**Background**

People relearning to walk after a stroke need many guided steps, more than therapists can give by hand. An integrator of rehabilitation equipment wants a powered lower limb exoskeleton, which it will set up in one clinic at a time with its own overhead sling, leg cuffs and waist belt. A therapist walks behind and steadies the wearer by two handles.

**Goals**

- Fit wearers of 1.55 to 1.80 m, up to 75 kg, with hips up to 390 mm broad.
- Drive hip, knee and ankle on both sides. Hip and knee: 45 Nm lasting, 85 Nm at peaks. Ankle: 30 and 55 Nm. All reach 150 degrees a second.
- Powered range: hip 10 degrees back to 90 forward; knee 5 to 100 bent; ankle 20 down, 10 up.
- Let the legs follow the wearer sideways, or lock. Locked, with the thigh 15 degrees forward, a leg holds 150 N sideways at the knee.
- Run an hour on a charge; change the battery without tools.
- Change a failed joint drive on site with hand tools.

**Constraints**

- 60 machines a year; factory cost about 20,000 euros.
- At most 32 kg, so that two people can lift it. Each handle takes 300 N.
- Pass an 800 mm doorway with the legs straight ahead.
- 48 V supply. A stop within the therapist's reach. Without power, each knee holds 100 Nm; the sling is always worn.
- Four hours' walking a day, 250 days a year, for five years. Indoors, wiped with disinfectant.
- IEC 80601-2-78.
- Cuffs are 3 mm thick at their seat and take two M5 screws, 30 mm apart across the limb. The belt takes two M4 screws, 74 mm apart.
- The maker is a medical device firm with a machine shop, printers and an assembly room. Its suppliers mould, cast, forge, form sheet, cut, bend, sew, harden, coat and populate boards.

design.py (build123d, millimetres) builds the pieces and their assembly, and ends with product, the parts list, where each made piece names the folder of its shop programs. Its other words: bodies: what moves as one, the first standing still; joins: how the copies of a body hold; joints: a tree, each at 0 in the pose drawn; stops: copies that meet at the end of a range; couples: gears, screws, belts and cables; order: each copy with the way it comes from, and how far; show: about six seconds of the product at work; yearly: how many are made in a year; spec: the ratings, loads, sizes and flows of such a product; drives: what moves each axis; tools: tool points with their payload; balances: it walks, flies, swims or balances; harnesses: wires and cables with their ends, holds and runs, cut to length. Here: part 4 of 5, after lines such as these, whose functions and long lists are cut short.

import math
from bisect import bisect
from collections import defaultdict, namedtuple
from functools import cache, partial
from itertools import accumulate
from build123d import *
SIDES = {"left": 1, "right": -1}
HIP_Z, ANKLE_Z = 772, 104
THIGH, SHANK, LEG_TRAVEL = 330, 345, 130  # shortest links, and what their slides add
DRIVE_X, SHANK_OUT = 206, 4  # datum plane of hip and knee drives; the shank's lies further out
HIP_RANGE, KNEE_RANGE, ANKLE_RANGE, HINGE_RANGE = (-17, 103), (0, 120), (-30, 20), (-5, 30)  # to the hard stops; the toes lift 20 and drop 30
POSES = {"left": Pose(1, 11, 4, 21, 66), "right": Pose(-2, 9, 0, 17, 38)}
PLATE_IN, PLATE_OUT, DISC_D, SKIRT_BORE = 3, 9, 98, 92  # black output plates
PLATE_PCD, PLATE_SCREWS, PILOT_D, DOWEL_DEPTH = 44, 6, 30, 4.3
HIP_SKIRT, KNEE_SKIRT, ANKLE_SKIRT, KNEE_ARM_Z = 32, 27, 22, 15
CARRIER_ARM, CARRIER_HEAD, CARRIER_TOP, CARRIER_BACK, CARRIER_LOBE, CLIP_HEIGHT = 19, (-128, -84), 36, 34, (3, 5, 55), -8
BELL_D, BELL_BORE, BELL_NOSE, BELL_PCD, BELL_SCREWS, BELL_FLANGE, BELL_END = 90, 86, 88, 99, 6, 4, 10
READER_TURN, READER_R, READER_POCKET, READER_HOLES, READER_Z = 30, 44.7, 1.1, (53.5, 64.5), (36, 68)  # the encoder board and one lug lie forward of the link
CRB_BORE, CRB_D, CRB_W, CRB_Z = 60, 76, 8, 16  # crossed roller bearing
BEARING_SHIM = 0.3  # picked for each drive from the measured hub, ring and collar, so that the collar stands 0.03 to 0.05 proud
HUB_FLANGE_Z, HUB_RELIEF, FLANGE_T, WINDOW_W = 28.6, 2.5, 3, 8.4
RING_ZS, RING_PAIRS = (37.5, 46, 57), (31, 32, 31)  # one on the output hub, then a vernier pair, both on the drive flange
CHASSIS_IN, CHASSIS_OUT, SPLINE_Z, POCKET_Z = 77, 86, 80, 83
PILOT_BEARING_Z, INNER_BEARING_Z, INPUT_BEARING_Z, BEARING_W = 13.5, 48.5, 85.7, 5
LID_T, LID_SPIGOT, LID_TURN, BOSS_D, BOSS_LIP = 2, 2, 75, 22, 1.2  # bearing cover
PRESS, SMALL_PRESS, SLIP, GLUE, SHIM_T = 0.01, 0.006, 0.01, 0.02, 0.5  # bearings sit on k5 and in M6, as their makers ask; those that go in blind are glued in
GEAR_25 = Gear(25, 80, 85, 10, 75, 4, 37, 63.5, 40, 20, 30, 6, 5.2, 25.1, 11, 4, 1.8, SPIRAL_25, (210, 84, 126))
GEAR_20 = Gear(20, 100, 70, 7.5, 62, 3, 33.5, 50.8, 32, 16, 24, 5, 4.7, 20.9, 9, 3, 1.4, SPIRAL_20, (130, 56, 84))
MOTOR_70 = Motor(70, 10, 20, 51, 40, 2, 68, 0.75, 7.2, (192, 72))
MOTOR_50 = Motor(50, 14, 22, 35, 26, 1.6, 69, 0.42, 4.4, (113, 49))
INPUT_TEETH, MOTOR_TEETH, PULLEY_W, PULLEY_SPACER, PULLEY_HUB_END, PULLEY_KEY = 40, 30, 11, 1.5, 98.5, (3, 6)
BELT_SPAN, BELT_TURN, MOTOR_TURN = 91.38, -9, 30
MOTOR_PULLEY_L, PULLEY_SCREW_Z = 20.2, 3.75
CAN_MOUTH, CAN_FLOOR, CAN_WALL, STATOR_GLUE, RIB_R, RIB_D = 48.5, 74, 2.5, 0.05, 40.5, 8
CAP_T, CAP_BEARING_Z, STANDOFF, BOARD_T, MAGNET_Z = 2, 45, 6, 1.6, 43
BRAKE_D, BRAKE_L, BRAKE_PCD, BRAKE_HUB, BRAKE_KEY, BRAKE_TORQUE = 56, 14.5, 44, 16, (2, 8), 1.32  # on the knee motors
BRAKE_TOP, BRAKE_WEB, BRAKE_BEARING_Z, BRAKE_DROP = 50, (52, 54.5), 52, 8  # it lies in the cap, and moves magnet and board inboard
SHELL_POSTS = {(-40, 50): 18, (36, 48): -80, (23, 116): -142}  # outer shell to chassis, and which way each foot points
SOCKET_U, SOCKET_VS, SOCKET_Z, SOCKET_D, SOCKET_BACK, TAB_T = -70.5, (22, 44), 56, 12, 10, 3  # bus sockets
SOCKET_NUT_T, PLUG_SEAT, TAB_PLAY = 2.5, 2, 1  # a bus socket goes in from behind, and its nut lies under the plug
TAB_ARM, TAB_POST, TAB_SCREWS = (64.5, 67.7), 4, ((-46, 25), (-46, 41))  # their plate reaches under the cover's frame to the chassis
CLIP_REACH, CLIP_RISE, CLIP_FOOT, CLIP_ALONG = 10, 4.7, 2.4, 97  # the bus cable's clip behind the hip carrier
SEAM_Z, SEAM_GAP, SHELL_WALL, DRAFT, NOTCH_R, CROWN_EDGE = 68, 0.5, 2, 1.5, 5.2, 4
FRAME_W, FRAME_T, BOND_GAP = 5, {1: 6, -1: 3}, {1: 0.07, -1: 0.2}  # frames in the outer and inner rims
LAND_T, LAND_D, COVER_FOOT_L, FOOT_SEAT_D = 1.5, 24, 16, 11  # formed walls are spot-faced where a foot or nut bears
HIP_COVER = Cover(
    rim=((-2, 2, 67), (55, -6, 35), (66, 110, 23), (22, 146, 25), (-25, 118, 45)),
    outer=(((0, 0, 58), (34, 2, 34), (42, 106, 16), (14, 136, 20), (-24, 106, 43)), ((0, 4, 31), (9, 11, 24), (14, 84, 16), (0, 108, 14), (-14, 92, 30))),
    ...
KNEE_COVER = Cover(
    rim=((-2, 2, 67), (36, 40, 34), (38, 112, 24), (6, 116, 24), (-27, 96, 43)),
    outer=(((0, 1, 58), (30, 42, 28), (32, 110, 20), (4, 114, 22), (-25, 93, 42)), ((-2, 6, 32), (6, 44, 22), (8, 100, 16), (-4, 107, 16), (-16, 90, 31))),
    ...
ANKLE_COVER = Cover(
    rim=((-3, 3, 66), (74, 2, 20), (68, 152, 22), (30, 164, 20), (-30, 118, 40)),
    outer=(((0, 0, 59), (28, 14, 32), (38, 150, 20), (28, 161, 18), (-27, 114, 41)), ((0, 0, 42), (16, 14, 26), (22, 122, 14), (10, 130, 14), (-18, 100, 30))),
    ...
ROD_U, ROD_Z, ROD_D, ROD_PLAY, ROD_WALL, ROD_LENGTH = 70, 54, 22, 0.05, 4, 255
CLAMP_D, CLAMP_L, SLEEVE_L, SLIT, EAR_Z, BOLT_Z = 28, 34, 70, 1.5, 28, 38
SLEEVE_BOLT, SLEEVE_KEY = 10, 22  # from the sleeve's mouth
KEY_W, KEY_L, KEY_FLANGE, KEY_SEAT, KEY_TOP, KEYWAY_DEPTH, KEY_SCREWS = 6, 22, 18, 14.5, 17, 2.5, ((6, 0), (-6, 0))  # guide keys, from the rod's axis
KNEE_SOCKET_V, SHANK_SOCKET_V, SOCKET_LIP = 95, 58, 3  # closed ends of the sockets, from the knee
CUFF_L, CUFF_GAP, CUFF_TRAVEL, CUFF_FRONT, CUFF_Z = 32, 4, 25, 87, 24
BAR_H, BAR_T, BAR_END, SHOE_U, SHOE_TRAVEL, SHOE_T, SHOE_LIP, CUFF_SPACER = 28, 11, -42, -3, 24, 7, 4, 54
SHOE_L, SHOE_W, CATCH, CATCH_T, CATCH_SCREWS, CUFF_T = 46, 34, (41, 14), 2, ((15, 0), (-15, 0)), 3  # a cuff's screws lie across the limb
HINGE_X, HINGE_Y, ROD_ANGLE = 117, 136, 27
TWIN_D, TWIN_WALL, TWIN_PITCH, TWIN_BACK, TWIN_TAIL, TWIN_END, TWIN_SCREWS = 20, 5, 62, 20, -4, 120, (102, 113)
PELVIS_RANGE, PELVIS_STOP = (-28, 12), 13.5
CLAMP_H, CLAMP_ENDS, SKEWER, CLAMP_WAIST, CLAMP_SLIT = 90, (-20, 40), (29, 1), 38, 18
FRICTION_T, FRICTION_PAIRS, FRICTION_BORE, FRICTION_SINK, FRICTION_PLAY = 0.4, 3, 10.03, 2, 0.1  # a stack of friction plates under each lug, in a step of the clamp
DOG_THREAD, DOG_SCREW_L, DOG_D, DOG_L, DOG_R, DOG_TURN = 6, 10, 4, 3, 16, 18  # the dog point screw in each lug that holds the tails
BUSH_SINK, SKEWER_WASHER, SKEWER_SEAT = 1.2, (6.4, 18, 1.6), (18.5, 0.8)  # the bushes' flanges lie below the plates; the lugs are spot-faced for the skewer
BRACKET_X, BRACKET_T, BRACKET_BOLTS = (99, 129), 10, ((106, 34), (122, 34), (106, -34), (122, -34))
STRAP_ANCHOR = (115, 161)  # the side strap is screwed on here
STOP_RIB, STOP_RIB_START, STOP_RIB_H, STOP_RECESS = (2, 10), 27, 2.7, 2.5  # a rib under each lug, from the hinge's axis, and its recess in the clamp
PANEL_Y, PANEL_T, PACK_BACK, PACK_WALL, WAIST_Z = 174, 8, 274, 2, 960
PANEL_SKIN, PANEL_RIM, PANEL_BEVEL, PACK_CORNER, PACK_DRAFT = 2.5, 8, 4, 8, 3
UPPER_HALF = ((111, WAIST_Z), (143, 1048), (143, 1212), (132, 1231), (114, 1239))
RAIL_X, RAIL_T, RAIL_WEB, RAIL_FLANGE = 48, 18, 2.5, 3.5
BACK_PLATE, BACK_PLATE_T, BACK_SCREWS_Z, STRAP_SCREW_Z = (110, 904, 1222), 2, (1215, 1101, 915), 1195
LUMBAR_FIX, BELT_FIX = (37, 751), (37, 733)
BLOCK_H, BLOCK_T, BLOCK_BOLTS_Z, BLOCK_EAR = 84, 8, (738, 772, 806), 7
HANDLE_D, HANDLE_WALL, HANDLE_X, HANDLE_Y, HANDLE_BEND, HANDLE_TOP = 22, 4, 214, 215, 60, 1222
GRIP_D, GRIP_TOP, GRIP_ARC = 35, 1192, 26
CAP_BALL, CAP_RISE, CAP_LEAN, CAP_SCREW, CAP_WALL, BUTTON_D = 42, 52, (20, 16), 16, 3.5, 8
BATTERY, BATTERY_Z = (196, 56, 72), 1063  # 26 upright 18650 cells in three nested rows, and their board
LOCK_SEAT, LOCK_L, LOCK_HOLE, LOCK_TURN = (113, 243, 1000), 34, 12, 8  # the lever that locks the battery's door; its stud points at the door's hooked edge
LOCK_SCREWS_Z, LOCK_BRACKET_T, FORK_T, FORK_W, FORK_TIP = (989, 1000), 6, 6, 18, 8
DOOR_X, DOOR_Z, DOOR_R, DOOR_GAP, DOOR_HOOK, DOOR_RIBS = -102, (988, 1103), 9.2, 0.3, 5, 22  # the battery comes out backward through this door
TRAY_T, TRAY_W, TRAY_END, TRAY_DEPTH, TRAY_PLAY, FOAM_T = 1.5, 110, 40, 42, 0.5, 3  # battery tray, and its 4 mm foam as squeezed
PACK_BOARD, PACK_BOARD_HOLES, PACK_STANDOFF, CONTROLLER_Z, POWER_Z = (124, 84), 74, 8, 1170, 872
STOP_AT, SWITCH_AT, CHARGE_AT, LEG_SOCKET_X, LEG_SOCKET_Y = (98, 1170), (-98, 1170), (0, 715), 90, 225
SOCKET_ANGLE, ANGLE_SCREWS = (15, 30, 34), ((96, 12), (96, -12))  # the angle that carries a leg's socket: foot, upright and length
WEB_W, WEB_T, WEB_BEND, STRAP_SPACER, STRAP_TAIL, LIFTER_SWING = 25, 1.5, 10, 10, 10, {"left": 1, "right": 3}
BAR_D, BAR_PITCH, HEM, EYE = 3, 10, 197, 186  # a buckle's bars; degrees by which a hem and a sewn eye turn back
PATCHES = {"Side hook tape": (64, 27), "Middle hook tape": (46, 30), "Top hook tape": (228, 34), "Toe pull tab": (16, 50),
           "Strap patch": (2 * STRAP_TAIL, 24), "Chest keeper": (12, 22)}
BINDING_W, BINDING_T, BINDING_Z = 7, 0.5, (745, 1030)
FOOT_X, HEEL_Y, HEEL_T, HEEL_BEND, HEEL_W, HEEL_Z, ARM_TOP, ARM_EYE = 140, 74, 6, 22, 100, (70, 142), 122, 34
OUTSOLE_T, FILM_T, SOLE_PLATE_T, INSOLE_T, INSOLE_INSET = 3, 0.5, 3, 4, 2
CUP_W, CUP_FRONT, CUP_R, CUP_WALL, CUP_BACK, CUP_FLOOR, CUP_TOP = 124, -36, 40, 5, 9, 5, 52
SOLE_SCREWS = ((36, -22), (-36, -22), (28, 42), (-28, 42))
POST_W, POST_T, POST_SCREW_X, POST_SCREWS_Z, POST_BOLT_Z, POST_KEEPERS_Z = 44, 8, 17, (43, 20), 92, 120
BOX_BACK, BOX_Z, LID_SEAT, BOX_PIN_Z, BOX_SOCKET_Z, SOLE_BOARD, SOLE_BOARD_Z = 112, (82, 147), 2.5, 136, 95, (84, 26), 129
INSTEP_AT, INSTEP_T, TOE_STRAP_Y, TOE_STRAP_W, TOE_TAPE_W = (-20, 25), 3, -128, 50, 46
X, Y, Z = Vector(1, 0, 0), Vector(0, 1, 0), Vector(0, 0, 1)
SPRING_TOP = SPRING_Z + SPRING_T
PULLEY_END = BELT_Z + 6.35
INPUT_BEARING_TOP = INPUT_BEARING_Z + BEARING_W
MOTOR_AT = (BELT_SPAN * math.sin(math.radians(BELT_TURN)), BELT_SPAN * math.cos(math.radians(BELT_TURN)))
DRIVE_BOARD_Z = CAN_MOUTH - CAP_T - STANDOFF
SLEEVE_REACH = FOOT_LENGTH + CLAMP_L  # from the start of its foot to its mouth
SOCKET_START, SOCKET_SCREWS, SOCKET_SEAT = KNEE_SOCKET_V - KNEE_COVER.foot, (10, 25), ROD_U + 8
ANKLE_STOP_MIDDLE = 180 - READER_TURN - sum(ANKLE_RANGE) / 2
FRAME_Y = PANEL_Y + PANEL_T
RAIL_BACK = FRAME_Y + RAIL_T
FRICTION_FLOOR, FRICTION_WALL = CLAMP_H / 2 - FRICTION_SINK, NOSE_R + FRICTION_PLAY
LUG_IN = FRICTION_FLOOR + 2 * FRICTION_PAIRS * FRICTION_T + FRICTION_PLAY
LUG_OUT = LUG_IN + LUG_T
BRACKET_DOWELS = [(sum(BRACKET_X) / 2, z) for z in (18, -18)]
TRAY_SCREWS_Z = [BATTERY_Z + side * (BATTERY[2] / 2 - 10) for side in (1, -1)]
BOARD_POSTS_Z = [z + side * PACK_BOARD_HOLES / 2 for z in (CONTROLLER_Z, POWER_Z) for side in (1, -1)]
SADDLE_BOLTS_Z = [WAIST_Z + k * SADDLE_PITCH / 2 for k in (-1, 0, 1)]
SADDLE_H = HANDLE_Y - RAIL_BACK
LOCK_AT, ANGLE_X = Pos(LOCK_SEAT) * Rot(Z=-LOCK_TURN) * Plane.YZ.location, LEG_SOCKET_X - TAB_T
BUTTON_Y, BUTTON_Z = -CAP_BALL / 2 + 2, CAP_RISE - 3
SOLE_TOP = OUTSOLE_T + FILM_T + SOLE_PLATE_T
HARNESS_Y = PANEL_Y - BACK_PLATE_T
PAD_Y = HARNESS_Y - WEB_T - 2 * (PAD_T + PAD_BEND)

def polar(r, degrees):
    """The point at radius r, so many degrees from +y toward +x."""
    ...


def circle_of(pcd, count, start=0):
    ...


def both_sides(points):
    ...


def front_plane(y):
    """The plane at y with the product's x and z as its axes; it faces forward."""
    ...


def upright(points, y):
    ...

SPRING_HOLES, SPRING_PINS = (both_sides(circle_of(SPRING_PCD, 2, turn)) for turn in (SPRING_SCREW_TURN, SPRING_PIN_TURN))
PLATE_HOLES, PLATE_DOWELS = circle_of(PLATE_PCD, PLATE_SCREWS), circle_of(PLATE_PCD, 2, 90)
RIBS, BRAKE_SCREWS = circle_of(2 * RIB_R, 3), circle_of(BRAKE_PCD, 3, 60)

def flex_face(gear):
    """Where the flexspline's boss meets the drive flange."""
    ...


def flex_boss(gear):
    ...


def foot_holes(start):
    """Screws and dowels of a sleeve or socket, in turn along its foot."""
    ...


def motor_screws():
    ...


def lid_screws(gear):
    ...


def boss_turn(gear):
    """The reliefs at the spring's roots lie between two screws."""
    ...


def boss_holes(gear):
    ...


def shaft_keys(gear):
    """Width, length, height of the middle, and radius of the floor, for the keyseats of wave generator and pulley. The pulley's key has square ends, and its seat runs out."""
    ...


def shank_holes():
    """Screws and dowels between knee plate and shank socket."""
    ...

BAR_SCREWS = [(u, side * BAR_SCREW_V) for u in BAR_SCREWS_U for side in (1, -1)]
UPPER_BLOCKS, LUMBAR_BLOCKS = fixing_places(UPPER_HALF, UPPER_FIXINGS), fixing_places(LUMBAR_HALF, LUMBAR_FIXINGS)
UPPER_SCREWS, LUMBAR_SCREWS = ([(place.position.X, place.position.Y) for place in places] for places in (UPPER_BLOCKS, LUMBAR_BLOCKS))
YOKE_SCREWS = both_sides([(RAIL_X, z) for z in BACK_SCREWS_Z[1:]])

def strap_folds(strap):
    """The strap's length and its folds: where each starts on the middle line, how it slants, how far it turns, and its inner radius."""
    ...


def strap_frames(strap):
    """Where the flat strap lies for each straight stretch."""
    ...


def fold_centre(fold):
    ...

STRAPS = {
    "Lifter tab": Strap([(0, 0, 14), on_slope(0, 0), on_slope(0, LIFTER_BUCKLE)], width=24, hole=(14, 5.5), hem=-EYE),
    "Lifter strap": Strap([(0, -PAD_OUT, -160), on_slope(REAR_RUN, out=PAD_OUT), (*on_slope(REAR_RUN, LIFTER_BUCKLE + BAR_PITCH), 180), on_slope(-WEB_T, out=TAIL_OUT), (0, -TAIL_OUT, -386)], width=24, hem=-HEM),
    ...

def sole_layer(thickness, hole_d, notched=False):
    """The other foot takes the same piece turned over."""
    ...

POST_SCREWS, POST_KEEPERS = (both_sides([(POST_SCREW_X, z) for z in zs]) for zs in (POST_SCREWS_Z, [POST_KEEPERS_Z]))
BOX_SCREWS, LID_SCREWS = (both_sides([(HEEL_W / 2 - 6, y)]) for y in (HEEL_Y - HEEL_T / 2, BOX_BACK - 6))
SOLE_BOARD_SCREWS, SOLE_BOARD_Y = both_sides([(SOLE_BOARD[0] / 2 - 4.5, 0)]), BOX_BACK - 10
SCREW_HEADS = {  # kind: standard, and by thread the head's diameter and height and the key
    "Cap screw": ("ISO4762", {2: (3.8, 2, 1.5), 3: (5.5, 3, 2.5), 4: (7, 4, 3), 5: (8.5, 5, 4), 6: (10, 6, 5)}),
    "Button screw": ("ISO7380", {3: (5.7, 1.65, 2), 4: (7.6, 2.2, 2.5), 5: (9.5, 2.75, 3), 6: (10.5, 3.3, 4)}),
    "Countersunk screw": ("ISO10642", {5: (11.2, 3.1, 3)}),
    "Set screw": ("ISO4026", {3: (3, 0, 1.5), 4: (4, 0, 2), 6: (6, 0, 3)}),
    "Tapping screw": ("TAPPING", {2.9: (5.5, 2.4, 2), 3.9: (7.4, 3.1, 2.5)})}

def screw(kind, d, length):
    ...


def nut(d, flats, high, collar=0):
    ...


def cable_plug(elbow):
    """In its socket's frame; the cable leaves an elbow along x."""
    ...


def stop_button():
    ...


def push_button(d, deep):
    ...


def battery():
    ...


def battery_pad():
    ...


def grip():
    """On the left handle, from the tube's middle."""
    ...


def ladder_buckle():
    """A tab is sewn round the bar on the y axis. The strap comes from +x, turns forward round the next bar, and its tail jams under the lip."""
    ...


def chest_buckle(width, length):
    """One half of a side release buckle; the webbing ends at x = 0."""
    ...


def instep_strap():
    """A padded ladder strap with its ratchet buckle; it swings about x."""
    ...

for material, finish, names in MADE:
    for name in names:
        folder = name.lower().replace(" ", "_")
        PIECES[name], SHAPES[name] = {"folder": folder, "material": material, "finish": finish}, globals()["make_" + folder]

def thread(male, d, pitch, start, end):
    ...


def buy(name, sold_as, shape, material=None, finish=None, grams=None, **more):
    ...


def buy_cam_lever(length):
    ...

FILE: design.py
buy("Elbow plug", "M12 hybrid plug, angled, keyed, 2 x 12 A and 4 x 2 A", partial(cable_plug, True), "TPU and brass", "black plastic", 12, threads=[thread(False, 12, 1, 2, 7.6)])
buy("Straight plug", "M12 hybrid plug, straight, keyed, 2 x 12 A and 4 x 2 A", partial(cable_plug, False), "TPU and brass", "black plastic", 12, threads=[thread(False, 12, 1, 2, 7.6)])
buy("Stop button", "latching mushroom stop switch, M16 x 1 neck, two break contacts, 60 V 1 A", stop_button, "pa6", "red plastic", 16, threads=[thread(True, 16, 1, -0.5, -9.5)])
buy("Main switch", "latching push switch 16 mm, 60 V 3 A", partial(push_button, 16, 26), "stainless steel", "stainless steel", 15, threads=[thread(True, 16, 1, -0.5, -9.5)])
buy("Panel nut", "panel nut M16 x 1", partial(nut, 16, 19, 3), "brass", "nickel", 3, threads=[thread(False, 16, 1, 0, 3)])
buy("Handle button", "momentary push button 8 mm, 24 V 0.5 A", partial(push_button, BUTTON_D, 12), "stainless steel", "stainless steel", 4)
buy("Battery", "lithium ion battery pack 13S2P, 46.8 V 6.4 Ah, 30 A, with cell protection, thermistor and XT60 socket", battery, "cells in a PC case", "dark grey plastic", 1400)
buy("Battery pad", "self-adhesive EPDM foam tape 20 x 4, 100 long", battery_pad, "foam", "black rubber", 1)
buy("Grip", "foam rubber handle grip 22 x 35 x 200", grip, "foam", "black rubber", 30)
buy("Ladder buckle", "ladder lock buckle for 25 mm webbing", ladder_buckle, "acetal", "black plastic", 5)
buy("Chest buckle tongue", "side release buckle 20 mm, tongue", partial(chest_buckle, 22, 12), "acetal", "black plastic", 3)
buy("Chest buckle socket", "side release buckle 20 mm, socket", partial(chest_buckle, 14, 34), "acetal", "black plastic", 4)
buy("Instep strap", "padded ladder strap with ratchet buckle, 24 mm", instep_strap, "TPU", "black plastic", 55)
buy("Sole sensor", "force sensing insole film, heel and toe zones, 3.3 V", partial(sole_layer, FILM_T, 10), "PET", "dark grey plastic", 12)


# ======== Assembly: where each copy lies, what it moves with, and the order in which it goes in
# Screws in metal go in with medium threadlocker, which also seals the output hubs' holes; black screws are class 10.9, black cap screws 12.9. No join says so
# Each gear is packed with grease, and closed with liquid gasket under housing and bearing cover. A drive is changed as one module: two plugs, six plate screws, and its rod's screws.

PLACES, BODIES = defaultdict(list), defaultdict(list, trunk=[])
JOINS, JOINTS, STOPS, COUPLES, DRIVES, TOOLS, GROUPS = [], [], [], [], [], [], []
FLIP = Rot(Y=180)


def numbers(vector):
    return [round(v, 5) + 0.0 for v in vector]


def spot(place, *point):
    return (place * Pos(*point)).position


def heading(place, way=Z):
    return spot(place, *way) - place.position


class Frame:
    """A frame whose first axis is mirrored if hand is -1."""

    def __init__(self, place, hand=1):
        self.place, self.hand = place, hand

    def __call__(self, u=0, v=0, z=0, turn=0):
        return self.place * Pos(self.hand * u, v, z) * Rot(Z=-self.hand * turn)

    def moved(self, u=0, v=0, z=0, turn=0):
        return Frame(self(u, v, z, turn), self.hand)

    def reversed(self):
        """The same origin, with y the other way."""
        return Frame(self.place * Rot(Z=180), -self.hand)

    def at(self, u=0, v=0, z=0):
        return self(u, v, z).position

    def way(self, way):
        return self.at(*way) - self.at()

    def each(self, points, z, flip=False):
        return [self(u, v, z) * FLIP if flip else self(u, v, z) for u, v in points]

    def layer(self, z, thickness):
        """The place of a flat piece, which is turned over for the other hand."""
        return self(z=z) if self.hand > 0 else self(z=z + thickness) * FLIP

    def facing(self, point, out, across=None):
        """A place at the point whose z is out and whose x is across."""
        return Plane(self.at(*point), x_dir=self.way(across) if across else None, z_dir=self.way(out)).location


def fit(piece, body, places):
    """Adds copies of a piece to a body, and gives their names."""
    names = []
    for place in places if isinstance(places, list) else [places]:
        PLACES[piece].append(place)
        names.append(f"{piece}-{len(PLACES[piece])}")
    BODIES[body] += names
    return names


class Bench:
    """A sub-assembly and its steps."""

    def __init__(self, name, body):
        self.name, self.body, self.steps, self.copies = name, body, [], []

    def step(self, names, way=None, travel=60, **how):
        self.copies += [name for name in names if name[0] != "@"]
        self.steps.append({"put": names, **({"from": numbers(way), "travel": travel} if way else {}), **how})

    def put(self, piece, places, way=None, travel=60, body=None, join=None, **how):
        names = fit(piece, body or self.body, places)
        self.step(names, way, travel, **how)
        JOINS.extend([name, *join] for name in names if join)
        return names if isinstance(places, list) else names[0]

    def screws(self, kind, d, length, places, body=None, black=False, way_in=8):
        size = f"{d}x{length}" if kind == "Tapping screw" else f"M{d}x{length}"
        name = f"Black {kind.lower()} {size}" if black else f"{kind} {size}"
        buy(name, f"{SCREW_HEADS[kind][0]} {size}", partial(screw, kind, d, length), finish="blackened steel" if black else "stainless steel")
        return self.put(name, places, heading(places[0]), length + way_in, body)

    def bearing(self, name, place, way, seat, inner_body, travel=40):
        """Presses a bearing into its seat, and gives its inner ring."""
        inner, outer = *fit(f"{name} inner ring", inner_body, place), *fit(f"{name} outer ring", self.body, place)
        self.step([inner, outer], way, travel)
        JOINS.append([outer, seat, "press"])
        return inner

    def pilot_bearing(self, place, way, shaft, seat, outer_body):
        """Presses a bearing on its shaft; it slides into its seat later, with retaining compound."""
        inner, outer = *fit("Bearing 686 inner ring", self.body, place), *fit("Bearing 686 outer ring", outer_body, place)
        self.step([inner, outer], way, 20)
        JOINS.extend([[inner, shaft, "press"], [outer, seat, "glue"]])

    def lever(self, length, place, body=None):
        buy_cam_lever(length)
        stud, lever = (fit(f"{part} {length}", body or self.body, place)[0] for part in ("Cam stud", "Cam lever"))
        self.step([stud, lever], heading(place), length + 5)
        return stud

    def take(self, other, way=None, travel=60, **how):
        GROUPS.append({"group": other.name, "steps": other.steps})
        self.copies += other.copies
        self.step(["@" + other.name], way, travel, **how)

    def bus_socket(self, face, wall):
        place = face * Pos(Z=TAB_T - wall + SOCKET_NUT_T - PLUG_SEAT)
        name = self.put("Bus socket", place, -heading(place), 35)
        self.put("Socket nut", face, heading(face), 15)
        return Port(name, place, self.body)

    def socket(self, place, wall, piece, nut="Socket nut"):
        name = self.put(piece, place, heading(place), 35)
        self.put(nut, place * Pos(Z=-wall) * FLIP, -heading(place), 9 if nut == "Socket nut" else 30)
        return Port(name, place, self.body)


Port = namedtuple("Port", "copy place body")
Drive = namedtuple("Drive", "name joint bench frame cover housing clamp electrics ports")


def build_motor(name, prefix, frame, motor, body, braked):
    """The motor with its pulley and drive board, and at the knee its brake."""
    can_at, shaft_at, out, turning = frame.moved(*MOTOR_AT, turn=MOTOR_TURN), frame.moved(*MOTOR_AT, turn=BELT_TURN + 90), frame.way(Z), f"{name} rotor"
    drop, brake = BRAKE_DROP * braked, None
    spindle = Bench(turning, turning)
    shaft = spindle.put("Knee motor shaft" if braked else "Motor shaft", shaft_at())
    hub = spindle.put((prefix + "rotor hub").capitalize(), shaft_at(), out, join=(shaft, "press"))
    magnets = spindle.put(f"Rotor {motor.d}", shaft_at(), -out, join=(hub, "glue"))
    spindle.put("Encoder magnet", shaft_at(z=MAGNET_Z - drop), -out, 10, join=(shaft, "glue"))
    end = Bench(f"{name} motor cap", body)
    cap = end.put("Knee motor cap" if braked else (prefix + "motor cap").capitalize(), can_at())
    JOINS.append([end.bearing("Bearing 688", can_at(z=BRAKE_BEARING_Z if braked else CAP_BEARING_Z), out, cap, turning), shaft, "press"])
    bench = Bench(f"{name} motor", body)
    can = bench.put((prefix + "motor can").capitalize(), can_at())
    JOINS.append([bench.bearing("Bearing 688", can_at(z=CAN_FLOOR), -out, can, turning), shaft, "press"])
    windings = bench.put(f"Stator {motor.d}", can_at(), -out, join=(can, "glue"))
    bench.take(spindle, -out)
    bench.take(end, -out, 30)
    if braked:
        bench.put("Key {}x{}".format(*BRAKE_KEY), shaft_at(0, 2.8, BRAKE_TOP - BRAKE_L / 2), body=turning, path=[numbers(shaft_at.way(Y) * 2), numbers(-out * 20)])
        brake, disc = *fit("Brake body", body, can_at()), *fit("Brake hub", turning, shaft_at())
        bench.step([brake, disc], -out, 25)
        bench.screws("Cap screw", 3, 16, can_at.each(BRAKE_SCREWS, BRAKE_TOP - BRAKE_L + 3, True), black=True)
    bench.put(f"Standoff {STANDOFF + drop}", can_at.each(RIBS, CAN_MOUTH - CAP_T, True), -out, 15)
    pulley = bench.put("Motor pulley", shaft_at(z=PULLEY_END - MOTOR_PULLEY_L), out, 25, turning)
    bench.screws("Set screw", 4, 6, [shaft_at.facing((9.5 * frame.hand, 0, PULLEY_END - MOTOR_PULLEY_L + PULLEY_SCREW_Z), frame.hand * X)], turning)
    board = bench.put("Drive board", can_at(z=DRIVE_BOARD_Z - drop) * FLIP, -out, 20)
    bench.screws("Button screw", 3, 6, can_at.each(RIBS, DRIVE_BOARD_Z - drop - BOARD_T, True))
    return bench, windings, magnets, pulley, board, brake


def build_output(name, prefix, frame, output, gear, body, output_body):
    """The gear housing with output bearing, hub, spring and flexspline."""
    out, stack, stem = frame.way(Z), Bench(f"{name} spring stack", output_body), Bench(f"{name} drive flange", output_body)
    hub = stack.put("Output hub", output())
    stack.put("Dowel 5x12", output.each(PLATE_DOWELS, PLATE_OUT - DOWEL_DEPTH + 0.3), -out, 15, join=(hub, "press"))
    stack.put((prefix + "torsion spring").capitalize(), output(), out, 20)
    stack.put("Dowel 4x20", output.each(SPRING_PINS, HUB_FLANGE_Z - 0.6), out, 25, join=(hub, "press"))
    stack.screws("Button screw", 4, 16, output.each(SPRING_HOLES, SPRING_TOP), black=True)
    flange = stem.put((prefix + "drive flange").capitalize(), output())
    stem.pilot_bearing(output(z=PILOT_BEARING_Z), -out, flange, hub, output_body)
    for (bench, carrier, way), pairs, z in zip(((stack, hub, out), (stem, flange, -out), (stem, flange, out)), RING_PAIRS, RING_ZS):
        bench.put(f"Encoder ring {pairs}", output(z=z), way, 40, join=(carrier, "glue"))
    stack.take(stem, out, 50)
    boss_at = Frame(output())  # the spring is the same for both hands
    flex = stack.put(f"Flexspline {gear.size}", boss_at(z=SPLINE_Z - gear.width, turn=boss_turn(gear)), out, 20)
    # Tightened on dry faces to the gear maker's 18 N m (ankle 11), they hold 200 N m (110) by friction
    stack.screws("Cap screw", gear.boss_screw, 20, boss_at.each(boss_holes(gear), flex_face(gear) + flex_boss(gear)), black=True)
    bench = Bench(f"{name} output", body)
    housing = bench.put("Gear housing", frame(turn=READER_TURN))
    JOINS.append([bench.bearing("Output bearing", frame(z=CRB_Z), out, housing, output_body, 70), hub, "press"])
    bench.put("Bearing nut", frame(), out)
    bench.take(stack, out, 80)
    bench.put("Bearing shim", output(z=CRB_Z - BEARING_SHIM), -out, 20, output_body)
    bench.put("Seal collar", output(), -out, 20, output_body, join=(hub, "press"))
    bench.put("Lip seal", frame(z=BELL_END + 0.5), -out, 20, join=(housing, "press"))
    return bench, housing, flex, flange


def build_input(name, prefix, frame, gear, body, flange):
    """The input shaft with its wave generator, bearings, cover and pulley."""
    out, belt_at, turning = frame.way(Z), frame.moved(turn=BELT_TURN), f"{name} input"
    keys = [belt_at(0, floor, z) for _, _, z, floor in shaft_keys(gear)]
    lid, spindle = Bench(f"{name} bearing cover", body), Bench(turning, turning)
    shaft = spindle.put((prefix + "input shaft").capitalize(), belt_at())
    spindle.pilot_bearing(frame(z=INNER_BEARING_Z), -out, shaft, *flange)
    spindle.put(f"Key {gear.key}x10", keys[0], belt_at.way(Y), 6)
    wave = spindle.put(f"Wave generator {gear.size}", belt_at(z=SPLINE_Z - gear.width), out, 35)
    spindle.screws("Set screw", gear.screw, gear.screw + 2, [belt_at.facing((0, -gear.shaft / 2 - gear.screw - 2, SPLINE_Z + gear.proud / 2), -Y)])
    for k in range(round((INPUT_BEARING_Z - SPLINE_Z - gear.proud) / SHIM_T)):
        spindle.put("Shim ring", belt_at(z=SPLINE_Z + gear.proud + k * SHIM_T), out, 20)
    cover = lid.put((prefix + "bearing cover").capitalize(), frame(turn=LID_TURN))
    JOINS.append([lid.bearing("Bearing 688", frame(z=INPUT_BEARING_Z), -out, cover, turning), shaft, "press"])
    spindle.take(lid, out, 25)
    spindle.put("Pulley spacer", frame(z=INPUT_BEARING_TOP), out, 15)
    spindle.put("Key {}x{}".format(*PULLEY_KEY), keys[1], path=[numbers(belt_at.way(Y) * 2), numbers(out * 20)])
    pulley = spindle.put("Input pulley", belt_at() * Rot(Z=90), out, 20)
    spindle.put("Shaft washer", frame(z=PULLEY_HUB_END), out, 10)
    spindle.screws("Button screw", 3, 8, [frame(z=PULLEY_HUB_END + 0.8)], black=True)
    return spindle, wave, pulley

def build_drive(side, joint, frame, output, body, output_body):
    """One drive module. frame is fast to its chassis, output to its hub."""
    name, ankle = f"{side} {joint}", joint == "ankle"
    gear, motor, prefix = (GEAR_20, MOTOR_50, "ankle ") if ankle else (GEAR_25, MOTOR_70, "")
    cover, hand = {"hip": HIP_COVER, "knee": KNEE_COVER, "ankle": ANKLE_COVER}[joint], "A" if frame.hand > 0 else "B"
    out, belt_at, turning = frame.way(Z), frame.moved(turn=BELT_TURN), f"{name} input"
    motor_bench, windings, magnets, motor_wheel, board, brake = build_motor(name, prefix, frame, motor, body, joint == "knee")
    output_bench, housing, flex, flange = build_output(name, prefix, frame, output, gear, body, output_body)
    input_bench, wave, input_wheel = build_input(name, prefix, frame, gear, body, (flange, output_body))

    bench = Bench(f"{name} drive", body)
    plate = bench.put(f"{name} chassis".capitalize() if ankle else f"Drive chassis {hand}", frame())
    bench.put(f"Circular spline {gear.size}", frame(z=SPLINE_Z - gear.width), -out, 20)
    bench.screws("Cap screw", gear.screw, 12 if ankle else 16, frame.each(circle_of(gear.pcd, 12), SPLINE_Z - gear.width, True), black=True)
    bench.take(output_bench, -out, 40)  # the flexspline goes in round; the wave generator then turns its way in, and brings the teeth into mesh
    bench.screws("Cap screw", 4, 12, frame.each(circle_of(BELL_PCD, BELL_SCREWS, READER_TURN), CHASSIS_IN - BELL_FLANGE, True), black=True)
    bench.take(input_bench, out, 45)
    bench.screws("Button screw", 3, 6, frame.each(lid_screws(gear), CHASSIS_OUT + LID_T))
    bench.take(motor_bench, -out, 40)
    bench.screws("Button screw", 4, 16, frame.each(motor_screws(), CHASSIS_OUT))
    belt = bench.put("Timing belt", belt_at(), out, 20)
    reader_at = frame.moved(turn=READER_TURN)
    reader = bench.put("Encoder board", reader_at() * Plane((0, READER_R, sum(READER_Z) / 2), x_dir=-X, z_dir=Y).location, path=[numbers(reader_at.way(Y) * 2.5), numbers(-out * 70)])
    bench.screws("Cap screw", 2, 4, [reader_at.facing((0, READER_R + BOARD_T, z), Y) for z in READER_HOLES])
    inlet = Bench(f"{name} sockets", body)
    inlet.put("Socket plate", frame.facing((0, sum(SOCKET_VS) / 2, 0), Z, X))
    ports = [inlet.bus_socket(frame.facing((SOCKET_U, v, SOCKET_Z), -X, Y), TAB_T) for v in SOCKET_VS]
    bench.take(inlet, frame.way(-X), 30)
    bench.screws("Button screw", 4, 16, frame.each(TAB_SCREWS, CHASSIS_OUT))
    screws, dowels = foot_holes(cover.foot)
    bench.put("Dowel 5x18", frame.each(dowels, CHASSIS_IN - 9.5), -out, 20, join=(plate, "press"))
    clamp = bench.put(f"{name} socket".capitalize() if joint == "knee" else f"Rod sleeve {hand}", frame(v=cover.foot), -out, 20)
    bench.screws("Button screw", 6, 20, frame.each(screws, CHASSIS_OUT), black=True)

    axis = numbers(flexion_axis(side, joint, frame))
    for part, at in ((turning, (0, 0)), (f"{name} rotor", MOTOR_AT)):
        JOINTS.append({"name": part, "type": "hinge", "on": body, "moves": part, "at": numbers(frame.at(*at, CHASSIS_IN)), "axis": axis})
    ratio = gear.ratio if joint == "hip" else -gear.ratio  # at the hip the drive itself swings
    COUPLES.append({"follows": turning, "drive": name, "ratio": ratio, "between": [wave, flex], "unit": True})
    COUPLES.append({"follows": f"{name} rotor", "drive": turning, "between": [motor_wheel, input_wheel], "belt": belt})
    # The spring's twist, 4 degrees at peak torque (ankle 5), is no joint of its own
    # Motor torque x 4/3 x gear ratio x 0.7 (ankle 0.65); the drive board limits the peak to what belt and spring bear
    # Without power the knee's brake holds 1.32 x 4/3 x 80 = 141 N m. The controller slows each joint down, and halts it 4 degrees short of its hard stops
    DRIVES.append({"joint": name, "by": [windings, magnets], "brake": bool(brake), **(dict(rated=36, peak=65, speed=170) if ankle else dict(rated=55, peak=100, speed=197))})
    return Drive(name, joint, bench, frame, cover, housing, clamp, (motor, board, reader, windings, brake), ports)


def cover_drive(bench, drive, **how):
    """Puts on the outer shell, plugs in the leads, and closes the inner shell."""
    name, joint, frame, cover, body, out = drive.name, drive.joint, drive.frame, drive.cover, drive.bench.body, drive.frame.way(Z)
    lid = Bench(f"{name} cover", body)
    shell = lid.put(f"{name} outer shell".capitalize(), frame())
    lid.put("Cover foot", [frame(*at, CHASSIS_OUT, turn) for at, turn in SHELL_POSTS.items()], -out, 40, join=(shell, "glue"))
    rim = lid.put(f"{joint} outer frame".capitalize(), frame.layer(SEAM_Z, FRAME_T[1]), -out, 10, join=(shell, "glue"))
    bench.take(lid, out)
    last = bench.screws("Tapping screw", 2.9, 9.5, frame.each(SHELL_POSTS, POCKET_Z, True), body, way_in=POCKET_Z)[0]
    tub = Bench(f"{name} inner cover", body)
    shell = tub.put(f"{name} inner shell".capitalize(), frame())
    for part in ("inner", "end"):
        tub.put(f"{joint} {part} frame".capitalize(), frame.layer(SEAM_Z - FRAME_T[-1], FRAME_T[-1]), out, 10, join=(shell, "glue"))
    bench.take(tub, -out, 70, **how)
    bench.screws("Tapping screw", 2.9, 9.5, frame.each(cover.screws, SEAM_Z - FRAME_T[-1], True), body)
    wire_drive(name, frame, last, drive.ports, *drive.electrics)


def flexion_axis(side, joint, frame):
    return frame.way(Z) * SIDES[side] * (1 if joint == "knee" else -1)


def add_joint(name, kind, on, moves, at, axis, limits, now, between=None, **more):
    ends = [round(end - now, 2) for end in limits]
    JOINTS.append({"name": name, "type": kind, "on": on, "moves": moves, "at": numbers(at), "axis": numbers(axis), "range": ends, **more})
    STOPS.extend({"joint": name, "at": end, "between": between} for end in ends if between)


def fit_guide_key(bench, frame, body):
    at = frame.moved(ROD_U, 0, ROD_Z)
    key = bench.put("Guide key", at(), at.way(Z), 15, body)
    bench.screws("Button screw", 3, 6, at.each(KEY_SCREWS, KEY_TOP), body, black=True)
    return key


def build_slide(bench, socket, body):
    """Fixes a rod with its cuff mount in a socket, whose frame starts at its closed end; gives the rod."""
    along, ahead, out = (socket.way(way) for way in (Y, X, Z))
    rod = bench.put("Leg rod", socket.facing((ROD_U, SOCKET_LIP, ROD_Z), Y, -socket.hand * X), along, 40, body)
    bench.put("Rod knob", socket.facing((ROD_U, 0, ROD_Z), -Y), body=body, path=[numbers(-along * 13.5), numbers(ahead * 40)])
    bench.screws("Cap screw", 5, 16, [socket.facing((SOCKET_SEAT, y, BOLT_Z), X) for y in SOCKET_SCREWS], body, black="shank" in body)
    cuff_at, cuff = socket.moved(v=CLAMP_L + CUFF_GAP + CUFF_L / 2), Bench(f"{body} cuff mount", body)
    upright_at, bar_z = cuff_at.facing((0, 0, 0), Z, X), CUFF_Z - BAR_T
    clamp = cuff.put("Cuff block", upright_at, join=(rod, "clamp"))
    cuff.lever(28, cuff_at.facing((CUFF_FRONT, 0, BOLT_Z), X, Z))
    cuff.put("Cuff bar", upright_at, -out, 20)
    cuff.screws("Button screw", 6, 20, cuff_at.each(BAR_SCREWS, bar_z, True), black=True)
    shoe_at = cuff_at.moved(SHOE_U)
    cuff.put("Cuff shoe", shoe_at(z=bar_z) * FLIP, -out, 20)
    cuff.put("Cuff catch", shoe_at(z=bar_z - SHOE_T) * FLIP, -out, 20)
    cuff.screws("Button screw", 5, CATCH_T + CUFF_T + SHOE_T, shoe_at.each(CATCH_SCREWS, bar_z - SHOE_T - CATCH_T, True))
    cuff.put("Cuff spacer", shoe_at(z=CUFF_Z), out, 20)
    cuff.lever(CUFF_SPACER + BAR_T + SHOE_T, shoe_at.facing((0, 0, CUFF_Z + CUFF_SPACER), Z, X))
    bench.take(cuff, along, ROD_LENGTH)
    fit_guide_key(bench, cuff_at, body)
    return rod


def close_slide(bench, drive):
    """Slides a drive on its rod, then fits the guide key, the cover and the lock lever. The slide is pulled out for the inner shell to pass."""
    mouth, body = drive.cover.foot + SLEEVE_REACH, drive.bench.body
    pulled_out = dict.fromkeys(bench.copies, numbers(drive.frame.way(Y) * (LEG_TRAVEL - 10)))
    bench.take(drive.bench, drive.frame.way(-Y), ROD_LENGTH)
    guide = fit_guide_key(bench, drive.frame.moved(v=mouth - SLEEVE_KEY), body)
    cover_drive(bench, drive, aside=pulled_out)
    bench.lever(28, drive.frame.facing((ROD_U + CLAMP_D / 2, mouth - SLEEVE_BOLT, BOLT_Z), X, -Y), body)
    return guide


def build_foot(side, foot):
    bench, up, back = Bench(f"{side} foot", f"{side} foot"), foot.way(Z), foot.way(Y)
    cup = bench.put("Heel cup", foot())
    plate = bench.put("Sole plate", foot.layer(SOLE_TOP - SOLE_PLATE_T, SOLE_PLATE_T), -up, 20)
    bench.screws("Button screw", 4, 8, foot.each(SOLE_SCREWS, SOLE_TOP - SOLE_PLATE_T, True))
    film = bench.put("Sole sensor", foot.layer(OUTSOLE_T, FILM_T), -up, 20, join=(plate, "glue"))
    bench.put("Outsole", foot.layer(0, OUTSOLE_T), -up, 20, join=(film, "glue"))
    insole = bench.put("Insole", foot.layer(SOLE_TOP, INSOLE_T), up, 20, join=(plate, "glue"))
    bench.put("Heel pad", foot(z=SOLE_TOP + CUP_FLOOR), up, join=(cup, "glue"))
    toe_at = foot.facing((0, TOE_STRAP_Y, 0), Z, X)
    tongue = bench.put("Toe tongue", toe_at, up, 40, join=(insole, "sew"))
    bench.put("Toe hook tape", toe_at, up, 20, join=(tongue, "sew"))
    flap = Bench(f"{side} toe strap", bench.body)
    strap = flap.put("Toe strap", toe_at, join=(insole, "sew"))
    flap.put("Toe loop tape", toe_at, -back, 60, join=(strap, "sew"))
    flap.put("Toe pull tab", toe_at * on_strap("Toe strap", -1, -PATCHES["Toe pull tab"][0] / 2) * Pos(Z=WEB_T), up, 20, join=(strap, "sew"))
    bench.take(flap, up, 40)
    bench.put("Heel post", foot() * front_plane(HEEL_Y).location, back, 20)
    bench.screws("Button screw", 5, 20, [foot.facing(p, -Y) for p in upright(POST_SCREWS, HEEL_Y - CUP_BACK)], black=True)
    bench.put(f"{side} heel bracket".capitalize(), foot(), -back, 20)
    bench.screws("Button screw", 6, 14, [foot.facing((0, HEEL_Y - HEEL_T, POST_BOLT_Z), -Y)])
    bench.screws("Button screw", 5, 14, [foot.facing(p, Y) for p in upright(POST_KEEPERS, HEEL_Y + POST_T)], black=True)
    box = Bench(f"{side} heel box", bench.body)
    box.put("Heel box", foot())
    port = box.bus_socket(foot.facing((0, BOX_BACK, BOX_SOCKET_Z), Y, X), 2)
    board = box.put("Sole board", foot(0, SOLE_BOARD_Y, SOLE_BOARD_Z) * Plane.XZ.location, path=[numbers(-back * 8), numbers(-up * 12), numbers(-back * 37)])
    last = box.screws("Tapping screw", 2.9, 9.5, [foot.facing((x, SOLE_BOARD_Y - BOARD_T, SOLE_BOARD_Z), -Y) for x, _ in SOLE_BOARD_SCREWS])[0]
    bench.take(box, back, 40)
    bench.put("Thumb screw", foot.facing((HEEL_W / 2, HEEL_Y + POST_T / 2, BOX_PIN_Z), X), foot.way(X), 115)
    bench.put("Lock nut M5", foot.facing((-HEEL_W / 2, HEEL_Y + POST_T / 2, BOX_PIN_Z), -X), foot.way(-X), 15)
    bench.put("Heel lid", foot(), up, 20)
    bench.screws("Button screw", 3, 8, foot.each(BOX_SCREWS, HEEL_Z[1] + LID_SEAT))
    bench.screws("Tapping screw", 2.9, 9.5, foot.each(LID_SCREWS, HEEL_Z[1] + LID_SEAT))
    wire_foot(side, foot, last, port, board, film)
    TOOLS.append({"on": cup, "at": numbers(foot.at(0, CUP_FRONT, SOLE_TOP)), "payload_kg": 4})  # the wearer's swinging leg, referred to the foot
    return bench, port


def build_hinge_lock(clamp_at, body):
    """Clamp and lug plates in turn, dry, slid in from the front once the clamp stands in its fork; then the sleeve and the dog screws. Gives the steps, and two plates that rub."""
    bench, pairs = Bench(f"{body} lock", "trunk"), []
    lug_at = Frame(Pos(), clamp_at.hand).moved(HINGE_X, HINGE_Y, HIP_Z, DOG_TURN)
    for k in range(2 * FRICTION_PAIRS):
        piece, frame, owner = ("Lug friction plate", lug_at, "trunk") if k % 2 else ("Clamp friction plate", clamp_at, body)
        z = FRICTION_FLOOR + k * FRICTION_T
        pairs.append(bench.put(piece, [frame(z=z), frame(z=-z - FRICTION_T)], frame.way(-Y), 35, owner))
    bench.put("Hinge sleeve", clamp_at(), -Z, 110)
    for way in (1, -1):  # set just under flush with threadlocker, so that the points stop short of the clamp
        bench.put("Dog screw", lug_at.facing((0, DOG_R, way * (LUG_IN - STOP_RIB_H)), way * Z), way * Z, DOG_SCREW_L + 8)
    return bench.steps, [upper for upper, _ in pairs[:2]]


def build_leg(side):
    """A leg from its rod clamp to its sole."""
    sign, pose = SIDES[side], POSES[side]
    hinge, arm, upper_thigh, lower_thigh, upper_shank, lower_shank, sole = (f"{side} {link}" for link in ("rod clamp", "pelvis arm", "upper thigh", "lower thigh", "upper shank", "lower shank", "foot"))
    lean = pose.knee - pose.hip
    shank_out = (HIP_Z - ANKLE_Z - (THIGH + pose.thigh) * math.cos(math.radians(pose.hip))) / math.cos(math.radians(lean)) - SHANK
    swung = Pos(sign * HINGE_X, HINGE_Y) * Rot(Z=sign * pose.hinge) * Pos(-sign * HINGE_X, -HINGE_Y)
    clamp_at = Frame(swung, sign).moved(HINGE_X, HINGE_Y, HIP_Z, ROD_ANGLE)
    carrier_at = Frame(swung * Plane((sign * DRIVE_X, 0, HIP_Z), x_dir=-sign * Y, z_dir=sign * X).location, sign)
    hip_at = carrier_at.moved(turn=pose.hip)
    knee_at = hip_at.moved(v=THIGH + pose.thigh)
    shank_at = knee_at.moved(turn=-pose.knee)
    ankle_at = shank_at.moved(v=SHANK + shank_out, z=SHANK_OUT)
    disc_at = ankle_at.moved(turn=lean + ANKLE_STOP_MIDDLE)
    foot_at = Frame(swung * Pos(sign * FOOT_X, (swung.inverse() * ankle_at()).position.Y), sign)
    hip = build_drive(side, "hip", hip_at, carrier_at, upper_thigh, arm)
    knee = build_drive(side, "knee", knee_at.reversed(), shank_at, lower_thigh, upper_shank)
    ankle = build_drive(side, "ankle", ankle_at.reversed(), disc_at, lower_shank, sole)
    foot, foot_port = build_foot(side, foot_at)
    out, along = hip_at.way(Z), clamp_at.way(X)

    shank, (screws, dowels) = Bench(f"{side} shank", upper_shank), shank_holes()
    knee_plate = shank.put(f"{side} knee plate".capitalize(), shank_at())
    shank.put("Dowel 5x18", shank_at.each(dowels, KNEE_SKIRT - 10), out, 20, join=(knee_plate, "press"))
    shank.put(f"{side} shank socket".capitalize(), shank_at(), out, 20)
    shank.screws("Button screw", 6, 22, shank_at.each(screws, KNEE_ARM_Z, True), black=True)
    shank_rod = build_slide(shank, shank_at.moved(v=SHANK_SOCKET_V, z=SHANK_OUT), upper_shank)
    shank_guide = close_slide(shank, ankle)
    disc = shank.put("Ankle disc", disc_at(), -out, 30, sole)
    shank.take(foot, -out, 40)
    shank.screws("Button screw", 5, 20, disc_at.each(PLATE_HOLES, PLATE_IN - HEEL_T, True), sole)
    shank.put("Instep strap", foot_at.facing((0, *INSTEP_AT), (0, *polar(1, -pose.instep)), X), foot_at.way(-Y), 40, sole)
    for way in (1, -1):
        shank.screws("Button screw", 5, 8, [foot_at.facing((way * (CUP_W / 2 + INSTEP_T), *INSTEP_AT), way * X)], sole, black=True)

    pelvis, rod_levels = Bench(f"{side} pelvis", arm), (TWIN_PITCH / 2, -TWIN_PITCH / 2)
    carrier = pelvis.put(f"{side} hip carrier".capitalize(), carrier_at())
    rods = pelvis.put("Pelvis rod", [clamp_at.facing((0, TWIN_BACK, z), sign * Z, X) for z in rod_levels], -along, 40)
    for way in (1, -1):
        pelvis.screws("Button screw", 5, 10, [clamp_at.facing((x, TWIN_BACK, way * CLAMP_H / 2), way * Z) for x in TWIN_SCREWS])
    clip_at = clamp_at.facing((CLIP_ALONG, CARRIER_BACK, CLIP_HEIGHT), Y, -sign * X) * Rot(Z=sign * LOOPS[side][0][0])
    clip = Port(pelvis.put("Cable clip", clip_at, heading(clip_at), 15), clip_at, arm)
    pelvis.screws("Button screw", 4, 8, [clip_at * Pos(Z=CLIP_FOOT)], black=True)
    clamp = pelvis.put("Rod clamp", clamp_at.facing((0, 0, 0), sign * Z, X), -along, 60, hinge)
    for way in (1, -1):
        pelvis.put("Hinge bush", clamp_at.facing((0, 0, way * (FRICTION_FLOOR - BUSH_SINK)), way * Z), way * Z, 15, hinge, join=(clamp, "press"))
    stop = pelvis.screws("Set screw", 4, 6, [clamp_at.facing((PELVIS_STOP, TWIN_BACK + 13.5, z), Y) for z in rod_levels], hinge)[0]
    pelvis.put("Clamp spacer", clamp_at(*SKEWER), clamp_at.way(-Y), 25, hinge)
    pelvis.lever(CLAMP_H + 8, clamp_at.facing((*SKEWER, -CLAMP_H / 2), -Z, (0.1, 1, 0)), hinge)
    pelvis.put("Lock nut M6", clamp_at(*SKEWER, CLAMP_H / 2), Z, 15, hinge)

    leg = Bench(f"{side} leg", lower_thigh)
    leg.take(knee.bench)
    cover_drive(leg, knee)
    thigh_rod = build_slide(leg, knee.frame.moved(v=KNEE_SOCKET_V), lower_thigh)
    thigh_guide = close_slide(leg, hip)
    leg.take(shank, -out, 120)
    leg.screws("Countersunk screw", 5, 14, shank_at.each(PLATE_HOLES, PLATE_IN, True), upper_shank)
    leg.take(pelvis, -out, 40)
    leg.screws("Countersunk screw", 5, 14, carrier_at.each(PLATE_HOLES, PLATE_IN, True), arm, black=True)

    bracket = f"Hinge bracket-{list(SIDES).index(side) + 1}"
    seated = {f"{side} hip": 90 - pose.hip}  # the links are set to length on the seated wearer
    lock_steps, plates = build_hinge_lock(clamp_at, hinge)
    # The skewer locks the pelvis hinge at any angle by its friction plates; with the lever open, the hinge follows the wearer's hip
    add_joint(f"{side} pelvis hinge", "hinge", "trunk", hinge, clamp_at.at(), sign * Z, HINGE_RANGE, pose.hinge, [clamp, bracket], holds_by=plates)
    add_joint(f"{side} pelvis width", "slide", hinge, arm, clamp_at.at(20, TWIN_BACK, rod_levels[0]), along, PELVIS_RANGE, 0, [stop, rods[0]], holds_by=[clamp, rods[0]])
    add_joint(f"{side} hip", "hinge", arm, upper_thigh, hip_at.at(z=CRB_Z), flexion_axis(side, "hip", hip_at), HIP_RANGE, pose.hip, [hip.housing, carrier])
    add_joint(f"{side} thigh length", "slide", upper_thigh, lower_thigh, hip_at.at(ROD_U, 130, ROD_Z), hip_at.way(Y), (0, LEG_TRAVEL), pose.thigh, [thigh_guide, thigh_rod], holds_by=[hip.clamp, thigh_rod], after=seated)
    add_joint(f"{side} knee", "hinge", lower_thigh, upper_shank, knee_at.at(z=CRB_Z), flexion_axis(side, "knee", hip_at), KNEE_RANGE, pose.knee, [knee.housing, knee_plate])
    add_joint(f"{side} shank length", "slide", upper_shank, lower_shank, shank_at.at(ROD_U, 160, ROD_Z + SHANK_OUT), shank_at.way(Y), (0, LEG_TRAVEL), shank_out, [shank_guide, shank_rod], holds_by=[ankle.clamp, shank_rod], after=seated)
    add_joint(f"{side} ankle", "hinge", lower_shank, sole, ankle_at.at(z=CRB_Z), flexion_axis(side, "ankle", hip_at), ANKLE_RANGE, lean, [ankle.housing, disc])
    return Leg(leg, lock_steps, clamp_at, clip, hip, knee, ankle, foot_port)


Leg = namedtuple("Leg", "bench lock_steps clamp_at clip hip knee ankle foot_port")


def on_front(points, y):
    return [front_plane(y).location * Pos(x, z) for x, z in points]


def on_back(points, y):
    return [place * FLIP for place in on_front(points, y)]


def on_rails(heights):
    return both_sides([(RAIL_X, z) for z in heights])


def build_backpack(bench):
    """Spine frame, handles, battery, boards and shells; gives the two leg sockets."""
    origin, block_back = [(0, 0)], RAIL_BACK + BLOCK_T
    at_hips = lambda points: [(x, HIP_Z + z) for x, z in both_sides(points)]
    plate = bench.put("Pelvis block", on_front([(0, HIP_Z)], RAIL_BACK)[0])
    bench.put("Spine rail", on_front(on_rails([0]), FRAME_Y), -Y, 20)
    bench.screws("Cap screw", 5, 20, on_back(on_rails(BLOCK_BOLTS_Z), block_back), black=True)
    bench.put("Dowel 5x18", on_front(at_hips(BRACKET_DOWELS), block_back), -Y, 20, join=(plate, "press"))
    bench.put("Hinge bracket", [Pos(Z=HIP_Z), Pos(Z=HIP_Z) * FLIP], -Y, 20)
    bench.screws("Cap screw", 6, 18, on_back(at_hips(BRACKET_BOLTS), block_back), black=True)

    ports = {}
    for side, sign in SIDES.items():
        outlet, angle_at = Bench(f"{side} leg outlet", "trunk"), Plane((sign * ANGLE_X, block_back, HIP_Z), sign * X, sign * Z).location
        outlet.put("Socket angle", angle_at)
        ports[side] = outlet.bus_socket(Plane((sign * LEG_SOCKET_X, LEG_SOCKET_Y, HIP_Z), z_dir=sign * X).location, TAB_T)
        bench.take(outlet, Y, 20)
    bench.screws("Button screw", 4, 10, on_back(at_hips(ANGLE_SCREWS), block_back + TAB_T))

    handle = Bench("handle", "trunk")
    tube = handle.put("Handle tube", Pos(0, HANDLE_Y, WAIST_Z))
    buttons = []
    for sign in SIDES.values():
        cap_at = Pos(sign * HANDLE_X, HANDLE_Y, GRIP_TOP)
        handle.put("Grip", Pos(0, HANDLE_Y, WAIST_Z) * Rot(Z=90 - 90 * sign), join=(tube, "press"), along=tube)
        cap = handle.put("Handle cap", cap_at, Z, 40)
        handle.screws("Button screw", 3, 6, [cap_at * Plane((0, 14, CAP_SCREW), z_dir=Y).location])
        buttons.append(handle.put("Handle button", cap_at * Plane((0, BUTTON_Y, BUTTON_Z), z_dir=-Y).location, -Y, 20, join=(cap, "glue")))
    saddles = lambda way: [Plane((x, HANDLE_Y, z), x_dir=Z, z_dir=-way * X).location for x, z in on_rails([WAIST_Z])]
    bench.put("Handle saddle", saddles(-1), Y, 20)
    bench.take(handle, Y, 40)
    bench.put("Handle saddle", saddles(1), Y, 20)
    bench.screws("Cap screw", 5, 40, on_back(on_rails(SADDLE_BOLTS_Z), HANDLE_Y + SADDLE_H), black=True)

    tray = bench.put("Battery tray", Plane((0, RAIL_BACK, BATTERY_Z), x_dir=Z, z_dir=Y).location, Y)
    bench.screws("Button screw", 4, 10, on_back(on_rails(TRAY_SCREWS_Z), RAIL_BACK + TRAY_T))
    bench.put("Battery pad", Pos(), Y, join=(tray, "glue"))
    bench.put("Lock bracket", on_front(origin, RAIL_BACK)[0], Y, 70)
    bench.screws("Button screw", 4, 16, on_back([(RAIL_X, z) for z in LOCK_SCREWS_Z], RAIL_BACK + LOCK_BRACKET_T))
    bench.put(f"Standoff {PACK_STANDOFF}", on_back(on_rails(BOARD_POSTS_Z), RAIL_BACK), Y, 15)
    boards = [bench.put(name, on_back([(0, z)], RAIL_BACK + PACK_STANDOFF)[0], Y) for name, z in (("Controller board", CONTROLLER_Z), ("Power board", POWER_Z))]
    last = bench.screws("Button screw", 3, 6, on_back(on_rails(BOARD_POSTS_Z), RAIL_BACK + PACK_STANDOFF + BOARD_T))[0]

    upper, lumbar = Bench("upper housing", "trunk"), Bench("lumbar housing", "trunk")
    tub = upper.put("Upper housing", on_front(origin, FRAME_Y)[0])
    upper.put("Screw block", [front_plane(FRAME_Y).location * place for place in UPPER_BLOCKS], -Y, 15, join=(tub, "glue"))
    stop, switch = (upper.socket(on_back([at], PACK_BACK)[0], LAND_T, name, "Panel nut") for name, at in (("Stop button", STOP_AT), ("Main switch", SWITCH_AT)))
    upper.put("Top hook tape", Pos(0, FRAME_Y, UPPER_HALF[-1][1]) * Rot(X=-PACK_DRAFT) * Pos(Y=PATCHES["Top hook tape"][1] / 2), Z, 10, join=(tub, "glue"))
    tub = lumbar.put("Lumbar housing", on_front(origin, FRAME_Y)[0])
    lumbar.put("Screw block", [front_plane(FRAME_Y).location * place for place in LUMBAR_BLOCKS], -Y, 15, join=(tub, "glue"))
    charge = lumbar.socket(on_back([CHARGE_AT], PACK_BACK)[0], LAND_T, "Charging socket")
    bench.take(upper, Y, 100)
    bench.take(lumbar, Y, 100)
    pack = bench.put("Battery", Pos(), Y, 80)
    hatch = Bench("battery door", "trunk")
    door = hatch.put("Battery door", on_front(origin, FRAME_Y)[0])
    hatch.put("Lock boss", LOCK_AT, heading(LOCK_AT), 30, join=(door, "glue"))
    hatch.lever(LOCK_L + FORK_T + 8, LOCK_AT * Pos(Z=LOCK_L) * Rot(Z=11))
    hatch.put("Lock nut M6", LOCK_AT * Pos(Z=-FORK_T) * Rot(Z=90) * FLIP, -heading(LOCK_AT), 15)
    bench.take(hatch, turn={"at": [DOOR_X, PACK_BACK - PACK_WALL / 2, BATTERY_Z], "axis": [0, 0, 1], "angle": 6}, path=[[DOOR_HOOK + 1, 0, 0], [0, 80, 0]])
    wire_backpack(last, pack, *boards, stop, switch, charge, ports, buttons)

    bench.put("Belt post", on_front(both_sides([BELT_FIX]), RAIL_BACK), -Y, 25)
    bench.put("Panel spacer", on_front(both_sides([LUMBAR_FIX]), RAIL_BACK), -Y, 25)
    front = bench.put("Front panel", on_front(origin, PANEL_Y)[0], -Y, 20)
    bench.put("Lumbar panel", on_front(origin, PANEL_Y)[0], -Y, 70)
    bench.screws("Tapping screw", 3.9, 16, on_front(UPPER_SCREWS + LUMBAR_SCREWS, PANEL_Y + 3))
    bench.screws("Button screw", 4, 35, on_front(both_sides([LUMBAR_FIX]), PANEL_Y))
    back_plate = bench.put("Back plate", on_front(origin, PANEL_Y)[0], -Y, 20)
    bench.screws("Button screw", 5, 20, on_front(on_rails(BACK_SCREWS_Z[:1]), HARNESS_Y))
    bench.put("Side hook tape", on_front(both_sides([(97, 1193)]), PANEL_Y), -Y, 10, join=(front, "glue"))
    bench.put("Middle hook tape", on_front([(0, 1193)], HARNESS_Y), -Y, 10, join=(back_plate, "glue"))
    return ports


def on_strap(name, stretch, along):
    """A place on the underside of a strap; along counts back from its end if negative."""
    strap = STRAPS[name]
    return strap_frames(strap)[stretch] * Pos(along if along > 0 else strap_folds(strap)[0] + along, 0)


def on_bar(name):
    """A place on the axis of a strap's first loop or eye, with x the way that the strap comes."""
    strap = STRAPS[name]
    frame, fold = next(pair for pair in zip(strap_frames(strap), strap_folds(strap)[1]) if pair[1].radius == BAR_D / 2)
    return frame * Pos(fold.at, 0, fold_centre(fold))


def anchor_strap(bench, strap, place, washer, washer_t, length, black=False):
    bench.put("Strap patch", place * Pos(Z=WEB_T), heading(place), 10, join=(strap, "sew"))
    bench.put(washer, place * Pos(Z=2 * WEB_T), heading(place), 10)
    bench.screws("Button screw", 5, length, [place * Pos(Z=2 * WEB_T + washer_t)], black=black)

def build_harness(bench):
    """Each pad closes a loop from the yoke over the shoulder, through its lower buckle and side strap, to the pelvis."""
    yoke = bench.put("Harness yoke", on_front([(0, 0)], HARNESS_Y)[0], -Y, 20)
    bench.put("Strap washer", on_front(YOKE_SCREWS, HARNESS_Y - WEB_T), -Y, 10)
    bench.screws("Button screw", 5, 25, on_front(YOKE_SCREWS, HARNESS_Y - WEB_T - 1.2), black=True)
    for side, sign in SIDES.items():
        pad = bench.put(f"{side} shoulder pad".capitalize(), on_front([(0, 0)], HARNESS_Y - WEB_T)[0], -Y, 40, join=(yoke, "sew"))
        binding, _ = (bench.put(f"{edge} pad binding", Frame(front_plane(PAD_Y).location, sign).layer(0, BINDING_T), -Y, 10, join=(pad, "sew")) for edge in ("Inner", "Outer"))
        hung = Pos(sign * RAIL_X, HARNESS_Y, STRAP_SCREW_Z) * Rot(Y=sign * LIFTER_SWING[side])
        tab = bench.put("Lifter tab", hung, -Y, 20)
        anchor_strap(bench, tab, hung * on_strap("Lifter tab", 0, STRAPS["Lifter tab"].hole[0]), "Washer M5", 1, 25)
        bench.put("Ladder buckle", hung * on_bar("Lifter tab"), join=(tab, "sew"), along=tab)
        bench.put("Lifter strap", hung, join=(pad, "sew"), in_place="threaded")
        name = f"{side} side strap".capitalize()
        buckle_at = on_bar(name) * FLIP * Pos(-BAR_PITCH, 0)
        tab = bench.put("Pad tab", buckle_at * on_bar("Pad tab").inverse(), -Y, 20, join=(pad, "sew"))
        bench.put("Ladder buckle", buckle_at, join=(tab, "sew"), along=tab)
        bench.put("Strap spacer", Pos(sign * STRAP_ANCHOR[0], STRAP_ANCHOR[1], HIP_Z + LUG_OUT), Z, 10)
        anchor_strap(bench, bench.put(name, Pos(), in_place="threaded"), on_strap(name, 0, STRAPS[name].hole[0]), "Strap washer", 1.2, 20, True)
        strap, buckle = ("Chest tab", "Chest buckle socket") if sign > 0 else ("Chest strap", "Chest buckle tongue")
        web, end = bench.put(strap, Pos(), -Y, 20, join=(pad if sign > 0 else binding, "sew")), on_strap(strap, -1, 0)
        bench.put(buckle, end, heading(end, X), 15, join=(web, "sew"))
    bench.put("Chest keeper", on_strap("Chest strap", 0, 72) * Pos(Z=WEB_T), -Y, 10, join=(web, "sew"))


# ======== Electrics. Only the loops of the bus cable are shown
# VM, 48 V, 20 A (30 A peak): battery, 20 A fuse, two DC relays in series, a 12 A time-lag fuse for each leg. VL, 48 V, 0.3 A: 1 A fuse and main switch.
# A leg may take 10 A without end, and the 15 A of all three drives at rated torque and speed for seconds. Above 58 V a chopper on the power board burns what the battery won't take back.
# 12 V and 3.3 V are made from VL on each board. The charger's 54.6 V, 2 A come in through a 4 A fuse and a diode.
# Each leg's bus cable runs from the backpack through hip and knee to the ankle, with VM, VL, the stop line and a CAN pair; a thin one takes VL and the CAN pair on to the heel.
# Each motor (7.2 A, 13 A peak; ankle 4.4 A) plugs into the drive board on its back, with its winding's thermistor, by which the board holds the winding under 100 C.
# The board reads the rotor's magnet and, by an eight-wire lead, the three rings at the spring. At the knee it also feeds the brake (0.15 A, from VM).
# The stop button's two contacts each drop a relay, which the controller checks at each start; one also takes the 12 V off the stop line.
# Without it each drive board shorts its motor, which damps the joint, and the knee brakes close. So it does 1 ms after its processor's last heartbeat, and above 20 A in a phase.
# The sole sensors go to the heel boards, the handle buttons to the controller board.

HARNESSES = []
BUS = {"VM": ("red", 10), "VL": ("orange", 0.2), "CANH": ("yellow", 0.05), "GND": ("black", 10), "STO": ("white", 0.01), "CANL": ("green", 0.05)}  # net: colour, amps; from pin 1 on
BUS_POWER, BUS_SIGNALS = ["GND", "VM"], ["VL", "STO", "CANH", "CANL"]  # on the boards, an XT30 (15 A, 30 A peak) takes the power and a PicoBlade (125 V, 1 A) the rest
FOOT_BUS = ["VL", "GND", "CANH", "CANL"]
PHASES, THERMISTOR, BRAKE_LEAD = {"U": "yellow", "V": "green", "W": "blue"}, {"WINDING": "white", "GND": "black"}, {"VM": "red", "COIL": "blue"}
ENCODER_LEAD = {"+3V3": "red", "GND": "black", "SCK": "yellow", "MISO": "green", "MOSI": "brown", "CSA": "blue", "CSB": "white", "CSC": "grey"}
SOLE_LEAD = {"+3V3": "red", "HEEL": "white", "TOE": "blue"}
